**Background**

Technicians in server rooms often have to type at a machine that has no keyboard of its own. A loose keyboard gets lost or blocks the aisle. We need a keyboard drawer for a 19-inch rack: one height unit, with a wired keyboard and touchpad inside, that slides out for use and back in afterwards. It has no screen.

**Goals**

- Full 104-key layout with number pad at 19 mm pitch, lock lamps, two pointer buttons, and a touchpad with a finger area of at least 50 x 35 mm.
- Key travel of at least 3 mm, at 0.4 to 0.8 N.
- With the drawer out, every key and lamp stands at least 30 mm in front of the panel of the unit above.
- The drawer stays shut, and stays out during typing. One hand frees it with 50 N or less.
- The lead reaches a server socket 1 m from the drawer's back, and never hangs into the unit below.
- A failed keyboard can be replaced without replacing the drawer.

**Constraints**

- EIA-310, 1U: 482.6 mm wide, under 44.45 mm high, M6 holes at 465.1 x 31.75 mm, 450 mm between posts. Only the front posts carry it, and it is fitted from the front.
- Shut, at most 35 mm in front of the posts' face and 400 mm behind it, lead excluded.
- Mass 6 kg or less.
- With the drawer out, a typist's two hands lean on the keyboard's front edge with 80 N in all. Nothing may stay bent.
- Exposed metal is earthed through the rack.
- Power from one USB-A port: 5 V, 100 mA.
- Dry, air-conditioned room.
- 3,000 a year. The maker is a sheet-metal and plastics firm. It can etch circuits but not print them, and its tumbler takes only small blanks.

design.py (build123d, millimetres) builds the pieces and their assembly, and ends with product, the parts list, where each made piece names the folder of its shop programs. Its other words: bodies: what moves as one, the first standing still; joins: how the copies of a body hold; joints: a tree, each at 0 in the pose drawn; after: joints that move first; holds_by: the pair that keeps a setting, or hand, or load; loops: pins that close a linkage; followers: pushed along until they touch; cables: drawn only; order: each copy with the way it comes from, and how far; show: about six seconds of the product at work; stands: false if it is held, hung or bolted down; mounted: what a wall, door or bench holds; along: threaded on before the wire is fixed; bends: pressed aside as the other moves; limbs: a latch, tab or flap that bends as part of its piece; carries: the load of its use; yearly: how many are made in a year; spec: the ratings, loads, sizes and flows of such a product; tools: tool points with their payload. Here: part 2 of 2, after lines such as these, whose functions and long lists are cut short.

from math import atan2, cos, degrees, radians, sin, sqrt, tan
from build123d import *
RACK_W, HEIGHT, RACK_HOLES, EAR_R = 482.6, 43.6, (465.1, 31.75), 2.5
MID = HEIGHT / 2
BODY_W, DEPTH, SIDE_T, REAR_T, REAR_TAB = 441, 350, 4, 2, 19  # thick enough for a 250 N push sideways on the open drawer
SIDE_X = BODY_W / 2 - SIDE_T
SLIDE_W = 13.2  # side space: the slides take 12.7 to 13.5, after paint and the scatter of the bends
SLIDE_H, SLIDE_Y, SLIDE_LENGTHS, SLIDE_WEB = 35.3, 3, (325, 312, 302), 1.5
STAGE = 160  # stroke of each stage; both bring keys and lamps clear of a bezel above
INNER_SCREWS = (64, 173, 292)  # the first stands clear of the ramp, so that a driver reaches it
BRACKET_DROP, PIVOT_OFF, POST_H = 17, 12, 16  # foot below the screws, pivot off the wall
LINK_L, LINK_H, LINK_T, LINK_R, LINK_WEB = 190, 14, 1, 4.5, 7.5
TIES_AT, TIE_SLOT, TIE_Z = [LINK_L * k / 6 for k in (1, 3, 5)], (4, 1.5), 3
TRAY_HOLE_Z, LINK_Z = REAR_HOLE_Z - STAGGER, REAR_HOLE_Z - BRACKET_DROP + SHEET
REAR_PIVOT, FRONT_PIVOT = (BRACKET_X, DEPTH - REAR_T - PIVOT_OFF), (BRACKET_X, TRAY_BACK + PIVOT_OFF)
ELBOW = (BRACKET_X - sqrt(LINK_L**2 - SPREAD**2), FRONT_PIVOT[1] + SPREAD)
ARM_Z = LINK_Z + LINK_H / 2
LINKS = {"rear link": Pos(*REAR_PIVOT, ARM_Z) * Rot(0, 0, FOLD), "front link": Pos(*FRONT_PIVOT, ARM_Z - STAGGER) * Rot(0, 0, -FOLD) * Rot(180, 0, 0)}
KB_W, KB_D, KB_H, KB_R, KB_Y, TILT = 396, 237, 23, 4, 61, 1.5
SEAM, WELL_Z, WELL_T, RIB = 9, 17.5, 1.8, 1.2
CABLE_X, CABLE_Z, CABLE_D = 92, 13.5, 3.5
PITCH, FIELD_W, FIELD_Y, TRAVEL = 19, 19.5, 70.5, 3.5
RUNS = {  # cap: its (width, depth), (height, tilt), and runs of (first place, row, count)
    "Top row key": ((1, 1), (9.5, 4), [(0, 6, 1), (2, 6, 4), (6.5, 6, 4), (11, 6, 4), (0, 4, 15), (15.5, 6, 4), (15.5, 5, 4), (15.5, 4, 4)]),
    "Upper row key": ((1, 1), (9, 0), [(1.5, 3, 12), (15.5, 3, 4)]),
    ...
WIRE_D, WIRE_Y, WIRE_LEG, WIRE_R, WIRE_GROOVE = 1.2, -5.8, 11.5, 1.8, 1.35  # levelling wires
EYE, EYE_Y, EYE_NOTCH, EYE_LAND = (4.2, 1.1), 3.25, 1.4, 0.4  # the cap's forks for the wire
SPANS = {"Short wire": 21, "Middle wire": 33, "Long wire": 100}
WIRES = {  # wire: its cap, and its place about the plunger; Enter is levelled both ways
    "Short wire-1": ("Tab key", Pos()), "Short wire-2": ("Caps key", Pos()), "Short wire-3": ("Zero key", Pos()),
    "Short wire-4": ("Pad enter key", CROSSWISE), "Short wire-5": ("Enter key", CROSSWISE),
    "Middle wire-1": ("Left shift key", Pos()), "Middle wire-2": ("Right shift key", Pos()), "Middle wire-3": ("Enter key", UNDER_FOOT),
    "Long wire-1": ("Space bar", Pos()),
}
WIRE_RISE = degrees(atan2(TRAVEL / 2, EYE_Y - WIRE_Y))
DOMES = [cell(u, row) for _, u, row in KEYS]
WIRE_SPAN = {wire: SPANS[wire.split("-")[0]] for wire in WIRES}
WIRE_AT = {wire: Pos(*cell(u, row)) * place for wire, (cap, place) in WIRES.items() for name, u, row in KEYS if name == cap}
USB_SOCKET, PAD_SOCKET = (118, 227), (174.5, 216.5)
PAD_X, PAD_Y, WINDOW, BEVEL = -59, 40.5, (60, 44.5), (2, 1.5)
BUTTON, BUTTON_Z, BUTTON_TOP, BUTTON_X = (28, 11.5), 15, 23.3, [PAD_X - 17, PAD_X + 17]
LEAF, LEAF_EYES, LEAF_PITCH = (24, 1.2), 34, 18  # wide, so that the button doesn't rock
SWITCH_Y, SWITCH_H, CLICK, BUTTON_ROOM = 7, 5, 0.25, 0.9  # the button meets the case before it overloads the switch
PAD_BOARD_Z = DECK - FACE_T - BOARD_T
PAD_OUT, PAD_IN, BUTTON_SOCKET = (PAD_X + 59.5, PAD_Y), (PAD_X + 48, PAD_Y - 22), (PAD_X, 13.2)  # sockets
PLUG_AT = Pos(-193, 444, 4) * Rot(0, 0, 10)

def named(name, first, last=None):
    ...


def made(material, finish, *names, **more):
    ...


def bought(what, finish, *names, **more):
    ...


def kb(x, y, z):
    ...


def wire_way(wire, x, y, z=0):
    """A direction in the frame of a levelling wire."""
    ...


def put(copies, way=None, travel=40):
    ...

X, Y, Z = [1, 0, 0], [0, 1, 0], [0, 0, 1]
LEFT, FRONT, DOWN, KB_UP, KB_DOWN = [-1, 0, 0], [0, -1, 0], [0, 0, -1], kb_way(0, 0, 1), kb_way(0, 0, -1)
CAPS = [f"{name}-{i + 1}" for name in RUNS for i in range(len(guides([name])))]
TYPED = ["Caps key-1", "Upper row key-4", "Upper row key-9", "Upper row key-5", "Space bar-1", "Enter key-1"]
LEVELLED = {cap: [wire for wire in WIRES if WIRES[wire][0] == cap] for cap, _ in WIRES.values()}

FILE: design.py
KEYBOARD = [f"{name}-1" for name in ("Lower case", "Upper case", "Column film", "Spacer film", "Row film", "Dome sheet", "Controller board",
                                     "Clamp bar", "Light guide", "Touchpad face", "Touchpad board", "Button board", "Strain relief")]
KEYBOARD += named("Case screw", 14) + named("Small screw", 16) + named("Switch", 2) + named("Button", 2) + named("Pressure strip", 2) + named("Foot", 2)
SLIDE = (f"three-part ball slide 35 x 12.7 x 325, stroke {2 * STAGE}, side space 12.7 to 13.5, 30 kg a pair, "
         "with end stops, a hold-in detent of 20 N and a hold-out detent of 20 N")

SWITCH, USB = "tactile switch 6 x 6 x 5, 1.6 N, 12 V 50 mA", "USB 2.0 cable 1.8 m with moulded type A plug"
UNDER_RAMP = [[0, 75, 0], [0, 0, 40]]
STAGES = ("first stage", "left stage", "second stage")
LEAF_ROOT = LEAF_EYES - 8
CLICK_ANGLE = degrees(CLICK / (LEAF_ROOT - SWITCH_Y))


def lead(d, finish, points, cores=1):
    """A cable, or a ribbon of cores, through (body, x, y, z), heading at each point from the one before to the one after."""
    places = [Vector(p[1:]) for p in points]
    ways = [(b - a).normalized() for a, b in zip(places[:1] + places, places[1:] + places[-1:])]
    return [{"d": d, "finish": finish, "through": [[p[0], list(place + way.cross(Vector(Z)) * (i - (cores - 1) / 2)), list(way)] for p, place, way in zip(points, places, ways)]}
            for i in range(cores)]


def inside(*points):
    return [("drawer", *kb(*p)) for p in points]


def along(link, lengths, section=((LINK_WEB - LINK_T - CABLE_D / 2, 0),)):
    """Points in the channel of an arm link."""
    return [(link, *(LINKS[link] * Pos(-length, y, z)).position) for length in lengths for y, z in section]


# The cable runs along the arm, out through the rear wall, and lies behind it in a tied hank
HANK = [(88, 352, 20), (80, 385, 8), (66, 430, 2), (90, 449, 2), (122, 463, 2), (136, 488, 2), (120, 511, 2), (80, 504, 2), (33, 473, 5), (-25, 470, 2), (-62, 457, 2),
        (-45, 442, 2), (-4, 448, 5), (33, 464, 2), (70, 455, 5), (106, 459, 5), (128, 484, 5), (118, 520, 5), (74, 505, 5), (32, 466, 8), (-20, 428, 2), (-52, 423, 2),
        (-64, 445, 5), (-44, 497, 2), (-12, 499, 2), (31, 470, 2), (72, 481, 2), (108, 487, 2), (116, 468, 8), (75, 460, 2), (33, 460, 5), (-30, 455, 8), (-105, 461, 2)]
USB_LEAD = [
    *inside((*USB_SOCKET, SEAM + 5), (USB_SOCKET[0] - 8, USB_SOCKET[1] - 4, 18), (CABLE_X + 5, KB_D - 14, 15), *[(CABLE_X, KB_D + y, CABLE_Z) for y in (-6, -2, 4, 9)]),
    ("drawer", 84, 318, 19), ("drawer", 72, 324, ARM_Z), ("drawer", 56, 324, ARM_Z), *along("front link", [*TIES_AT, LINK_L - 12]),
    ("front link", ELBOW[0] - 12, ELBOW[1] - 14, ARM_Z), ("front link", ELBOW[0] - 26, ELBOW[1], ARM_Z), ("rear link", ELBOW[0] - 12, ELBOW[1] + 14, ARM_Z),
    *along("rear link", [LINK_L - 12, *TIES_AT[::-1]]),
    *[("frame", *p) for p in [(56, 330, ARM_Z), (78, 329, ARM_Z), (93, 336, 18), *HANK]], *[("frame", *(PLUG_AT * Pos(x, 0, 0)).position) for x in (50, 36)]]
PAD_LEAD = inside((*PAD_OUT, PAD_BOARD_Z - 1.5), (15, PAD_Y, PAD_BOARD_Z - 2), (35, 29, 6), (60, 28, 5), (170, 28, 5), (189, 36, 5), (192, 55, 6), (192, 190, 6),
                  (191, 208, 9), (184, PAD_SOCKET[1], SEAM + 1.5), (*PAD_SOCKET, SEAM + 1.5))
BUTTON_LEAD = inside((*BUTTON_SOCKET, SEAM + 1.5), (PAD_X, 20, SEAM + 1.5), (PAD_X + 12, 27, 9), (PAD_X + 34, 27, 9), (PAD_X + 41, 12, 12), (PAD_IN[0], 11, PAD_BOARD_Z - 2),
                     (*PAD_IN, PAD_BOARD_Z - 1.5))
TIE = [("frame", *p) for p in [(33, 457, 2), (33, 460, 9), (33, 471, 10), (33, 476, 3), (33, 466, 0.7), (32, 452, 1), (42, 446, 1), (52, 443, 1)]]
TIE_LOOP = [(LINK_WEB + 0.6, 0), (LINK_WEB - 0.5, TIE_Z), (4, 2.3), (2.4, 0), (4, -2.3), (LINK_WEB - 0.5, -TIE_Z), (LINK_WEB + 0.6, -0.5)]
ARM_TIES = [tie for link in LINKS for x in TIES_AT for tie in lead(1.2, "white plastic", along(link, [x], TIE_LOOP))]

product = {
    "name": "1U rack keyboard drawer with touchpad",
    "yearly": 3000,
    "pieces": {
        **made("structural steel S355", "black paint", "Side"),  # a cold-forming grade: the ears carry the whole drawer
        **made("steel DC01", "black paint", "Rear wall", "Tray", "Front panel", "Rest", "Arm bracket", "Arm link"),
        **made("stainless steel 304", "stainless steel", "Handle"),
        **made("ABS", "#262628 plastic", "Upper case", "Lower case", "Button"),
        **made("ABS", "#1e1e20 plastic", *RUNS),
        **made("stainless steel 304", "stainless steel", *SPANS),
        **made("silicone", "light grey rubber", "Dome sheet"),
        **made("PET", "white plastic", "Column film", "Row film"),
        **made("PET", "clear", "Spacer film"),
        **made("PET", "#5c6470 plastic", "Touchpad face"),
        **made("FR4", "green plastic", "Controller board", "Touchpad board", "Button board"),
        **made("galvanised steel DX51D", "zinc steel", "Clamp bar"),
        **made("silicone", "light grey rubber", "Pressure strip"),
        **made("PC", "clear", "Light guide"),
        **bought(SLIDE, "zinc steel", "Slide outer", "Slide middle", material="steel DC01"),
        **bought(SLIDE, "zinc steel", "Slide inner", material="steel DC01",
                 threads=[{"male": False, "d": 4, "pitch": 0.7, "from": [-SLIDE_W, y - SLIDE_Y, 0], "to": [-10, y - SLIDE_Y, 0]} for y in INNER_SCREWS]),
        **bought("ISO7380 M4x5", "blackened steel", "Frame screw", "Slide screw", "Tray screw"),
        **bought("toothed lock washer DIN 6797 A 4.3", "zinc steel", "Toothed washer", material="spring steel"),
        **bought("toothed lock washer DIN 6797 A 3.2", "zinc steel", "Handle washer", material="spring steel"),
        **bought("ISO7380 M3x8", "zinc steel", "Handle screw"),
        **bought("ISO7045 M3x5", "blackened steel", "Bracket screw", "Pivot screw"),  # the pivot screws go in with threadlocker
        **bought("CLINCH M3", "blackened steel", "Clinch nut"),
        **bought(f"STANDOFF M3x{POST_H}", "zinc steel", "Pivot post"),
        **bought("semi-tubular rivet 4 x 18, rolled over with end play", "zinc steel", "Elbow rivet", material="cold-heading steel C10C", set=True),
        **bought("TAPPING 2.9x9.5", "zinc steel", "Case screw"),
        **bought("TAPPING 2.2x6.5", "zinc steel", "Small screw"),
        **bought(SWITCH, "black plastic", "Switch", "Switch plunger", material="PA6", grams=0.15),
        **bought(USB, "black plastic", "Plug grip", material="PVC", grams=6),
        **bought(USB, "nickel", "Plug shell", material="steel DC01", grams=2),
        **bought("FOOT 10x3", "black rubber", "Foot"),
        **bought("strain relief, moulded onto the 3.5 mm cable", "black rubber", "Strain relief", material="TPE"),
    },

    "bodies": {
        "frame": ["Rear wall-1"],
        "right middle": ["Slide middle-1"],
        "left middle": ["Slide middle-2"],
        "drawer": ["Tray-1", "Front panel-1", "Handle-1", "Arm bracket-2", "Pivot post-2", "Pivot screw-2", *named("Rest", 2), *named("Slide inner", 2),
                   *named("Tray screw", 6), *named("Toothed washer", 5, 10), *named("Handle screw", 2), *named("Handle washer", 2),
                   *named("Clinch nut", 3, 6), *named("Bracket screw", 3, 4), *KEYBOARD],
        "rear link": ["Arm link-1", "Elbow rivet-1"],
        "front link": ["Arm link-2"],
        **{copy: [copy] for copy in CAPS + list(WIRES) + named("Switch plunger", 2)},
    },
    "joins": [
        ["Front panel-1", "Tray-1", "weld"],  # spot welds
        *[[rest, "Tray-1", "weld"] for rest in named("Rest", 2)],  # tacks
        *[[nut, "Rear wall-1", "press"] for nut in named("Clinch nut", 2)],
        *[[nut, "Tray-1", "press"] for nut in named("Clinch nut", 3, 6)],
        *[[f"Pivot post-{i}", f"Arm bracket-{i}", "press"] for i in (1, 2)],
        ["Elbow rivet-1", "Arm link-1", "stake"],
        *[["Lower case-1", rest, "rests"] for rest in named("Rest", 2)],
        *[[foot, "Tray-1", "rests"] for foot in named("Foot", 2)],
        *[[foot, "Lower case-1", "glue"] for foot in named("Foot", 2)],  # self-adhesive
        *[[f"Switch-{i}", "Button board-1", "solder"] for i in (1, 2)],
        *[[cap, "Upper case-1", "snap"] for cap in CAPS + list(WIRES)],
        *[[strip, "Clamp bar-1", "glue"] for strip in named("Pressure strip", 2)],  # self-adhesive, with a silicone adhesive
        ["Light guide-1", "Upper case-1", "glue"],
        ["Touchpad face-1", "Upper case-1", "glue"],
        ["Touchpad face-1", "Touchpad board-1", "glue"],
    ],
    "joints": [
        # The stages run in either order, and the left inner member slides in its middle member as the right one does
        {"name": "first stage", "type": "slide", "on": "frame", "moves": "right middle", "at": [SIDE_X - 5, DEPTH / 2, MID], "axis": FRONT, "range": [0, STAGE],
         "after": {"second stage": 0}, "holds_by": ["Slide outer-1", "Slide middle-1"]},
        {"name": "left stage", "type": "slide", "on": "frame", "moves": "left middle", "at": [5 - SIDE_X, DEPTH / 2, MID], "axis": FRONT, "range": [0, STAGE],
         "after": {"first stage": STAGE, "second stage": 0}, "holds_by": ["Slide outer-2", "Slide middle-2"]},
        {"name": "second stage", "type": "slide", "on": "right middle", "moves": "drawer", "at": [0, DEPTH / 2, MID], "axis": FRONT, "range": [0, STAGE],
         "after": {"first stage": STAGE, "left stage": STAGE}, "holds_by": ["Slide middle-1", "Slide inner-1"]},
        {"name": "arm", "type": "hinge", "on": "frame", "moves": "rear link", "at": [*REAR_PIVOT, LINK_Z], "axis": Z},
        {"name": "elbow", "type": "hinge", "on": "rear link", "moves": "front link", "at": [*ELBOW, LINK_Z], "axis": Z},
        # A finger holds a cap down, and its dome lifts it again; a long cap swings its wire through 22 degrees
        *[{"name": cap, "type": "slide", "on": "drawer", "moves": cap, "at": kb(*dome, WELL_Z), "axis": KB_DOWN, "range": [0, TRAVEL], "holds_by": "hand"}
          for cap, dome in zip(CAPS, DOMES)],
        *[{"name": wire, "type": "hinge", "on": "drawer", "moves": wire, "at": kb(*(place * Pos(0, WIRE_Y, WELL_Z)).position), "axis": wire_way(wire, 1, 0)}
          for wire, place in WIRE_AT.items()],
        *[{"name": f"switch {i + 1}", "type": "slide", "on": "drawer", "moves": f"Switch plunger-{i + 1}", "at": kb(x, SWITCH_Y, SEAM), "axis": KB_DOWN, "range": [0, CLICK]}
          for i, x in enumerate(BUTTON_X)],
    ],
    "limbs": [{"name": f"button {i}", "of": f"Button-{i}", "box": [[-BUTTON[0], -1, -5], [BUTTON[0], LEAF_ROOT, 10]], "axis": X,
               "at": kb(x, LEAF_ROOT, BUTTON_Z + LEAF[1] / 2), "range": [0, CLICK_ANGLE]} for i, x in enumerate(BUTTON_X, 1)],
    "followers": [{"joint": f"switch {i}", "between": [f"Switch plunger-{i}", f"button {i}"], "toward": -1} for i in (1, 2)],
    "loops": [
        {"between": ["front link", "drawer"], "at": [*FRONT_PIVOT, LINK_Z], "axis": Z},
        *[{"type": "slot", "between": [f"{cap}-1", wire], "at": kb(*(WIRE_AT[wire] * Pos(WIRE_SPAN[wire] / 2, EYE_Y, WELL_Z + TRAVEL / 2)).position),
           "axis": wire_way(wire, 1, 0), "along": wire_way(wire, 0, 1)} for wire, (cap, _) in WIRES.items()],
    ],
    "bends": [["Dome sheet-1", cap] for cap in CAPS],
    "cables": lead(CABLE_D, "black rubber", USB_LEAD) + lead(0.9, "grey plastic", PAD_LEAD, 6) + lead(0.9, "grey plastic", BUTTON_LEAD, 3) + lead(1.2, "black plastic", TIE) + ARM_TIES,
    "order": [
        put("Rear wall-1"), put(named("Clinch nut", 2), Y), put("Side-1", X), put("Side-2", LEFT),
        put(named("Toothed washer", 2), LEFT), put(named("Frame screw", 2), LEFT), put(named("Toothed washer", 3, 4), X), put(named("Frame screw", 3, 4), X),
        put(["Slide outer-1", "Slide middle-1", "Slide inner-1"], LEFT), put(named("Slide screw", 3), LEFT),
        put(["Slide outer-2", "Slide middle-2", "Slide inner-2"], X), put(named("Slide screw", 4, 6), X),
        {"group": "rear bracket", "steps": [put("Arm bracket-1"), put("Pivot post-1", DOWN)]},
        put("@rear bracket", FRONT), put(named("Bracket screw", 2), FRONT),
        {"group": "front bracket", "steps": [put("Arm bracket-2"), put("Pivot post-2", DOWN)]},
        {"group": "tray", "steps": [
            put("Tray-1"), put(named("Rest", 2), Z, 50), put("Front panel-1", FRONT, 60), put(named("Clinch nut", 3, 6), FRONT),
            put("Handle-1", FRONT), *[{"put": named(name, 2), "path": UNDER_RAMP} for name in ("Handle washer", "Handle screw")],
            put("@front bracket", Y), put(named("Bracket screw", 3, 4), Y)]},
        put("@tray", FRONT, DEPTH),
        put(named("Toothed washer", 5, 7), LEFT), put(named("Tray screw", 3), LEFT), put(named("Toothed washer", 8, 10), X), put(named("Tray screw", 4, 6), X),
        {"group": "arm", "steps": [put("Arm link-1"), put("Arm link-2", FRONT), put("Elbow rivet-1", DOWN, 20)]},
        put("@arm", Z, 50), put(named("Pivot screw", 2), Z),
        # A blade pushes each wire back under its hooks as the cap goes down
        *[{"group": cap, "steps": [put(f"{cap}-1"), *[put(wire, wire_way(wire, 0, -cos(radians(WIRE_RISE)), -sin(radians(WIRE_RISE)))) for wire in its]]}
          for cap, its in LEVELLED.items()],
        {"group": "top", "steps": [
            put("Upper case-1"), put("Light guide-1", KB_DOWN), put("Touchpad face-1", KB_DOWN), put("Touchpad board-1", KB_DOWN),
            put([cap for cap in CAPS if cap[:-2] not in LEVELLED], KB_UP), *[put(f"@{cap}", KB_UP) for cap in LEVELLED]]},
        {"group": "clamp", "steps": [put("Clamp bar-1"), put(named("Pressure strip", 2), KB_DOWN)]},
        {"group": "switches", "steps": [put("Button board-1"), *[put([f"Switch-{i}", f"Switch plunger-{i}"], KB_UP) for i in (1, 2)]]},
        {"group": "keyboard", "steps": [
            put("Lower case-1"), put("Controller board-1", KB_UP), put("@switches", KB_UP), put(named("Small screw", 5), KB_UP),
            *[put(f"{name}-1", KB_UP) for name in ("Column film", "Spacer film", "Row film", "Dome sheet", "Strain relief")],
            put("@clamp", KB_UP), put(named("Button", 2), KB_UP), put(named("Small screw", 6, 12), KB_UP), put("@top", KB_UP),
            put(named("Case screw", 14), KB_DOWN), put(named("Small screw", 13, 16), KB_DOWN), put(named("Foot", 2), KB_DOWN)]},
        # Plug and strain relief come on one cable, which is led through the tray, tied along the arm and led out at the rear
        put("@keyboard", KB_UP, 60), put(["Plug grip-1", "Plug shell-1"], Z),
    ],
    "show": [
        {"move": dict.fromkeys(STAGES, STAGE), "seconds": 1.6},
        *[{"move": {cap: depth}, "light": True, "seconds": 0.2} for cap in TYPED for depth in (TRAVEL, 0)],
        *[{"move": {"button 1": angle}, "seconds": 0.2} for angle in (CLICK_ANGLE, 0)],
        {"move": dict.fromkeys(STAGES, 0), "seconds": 1.6},
    ],
    "carries": [{"on": ["Tray-1"], "newtons": 100}],
    "spec": {"size": [RACK_W, None, HEIGHT], "grams": 5840, "volts": 5, "watts": 0.5, "rated_kg": 10, "mates": [["Side-1", "rack 19 1U"]],
             "swap": {"pull": FRONT, "grip": "Handle-1", "tools": True}},
    "stands": False,
    "mounted": named("Side", 2),
}
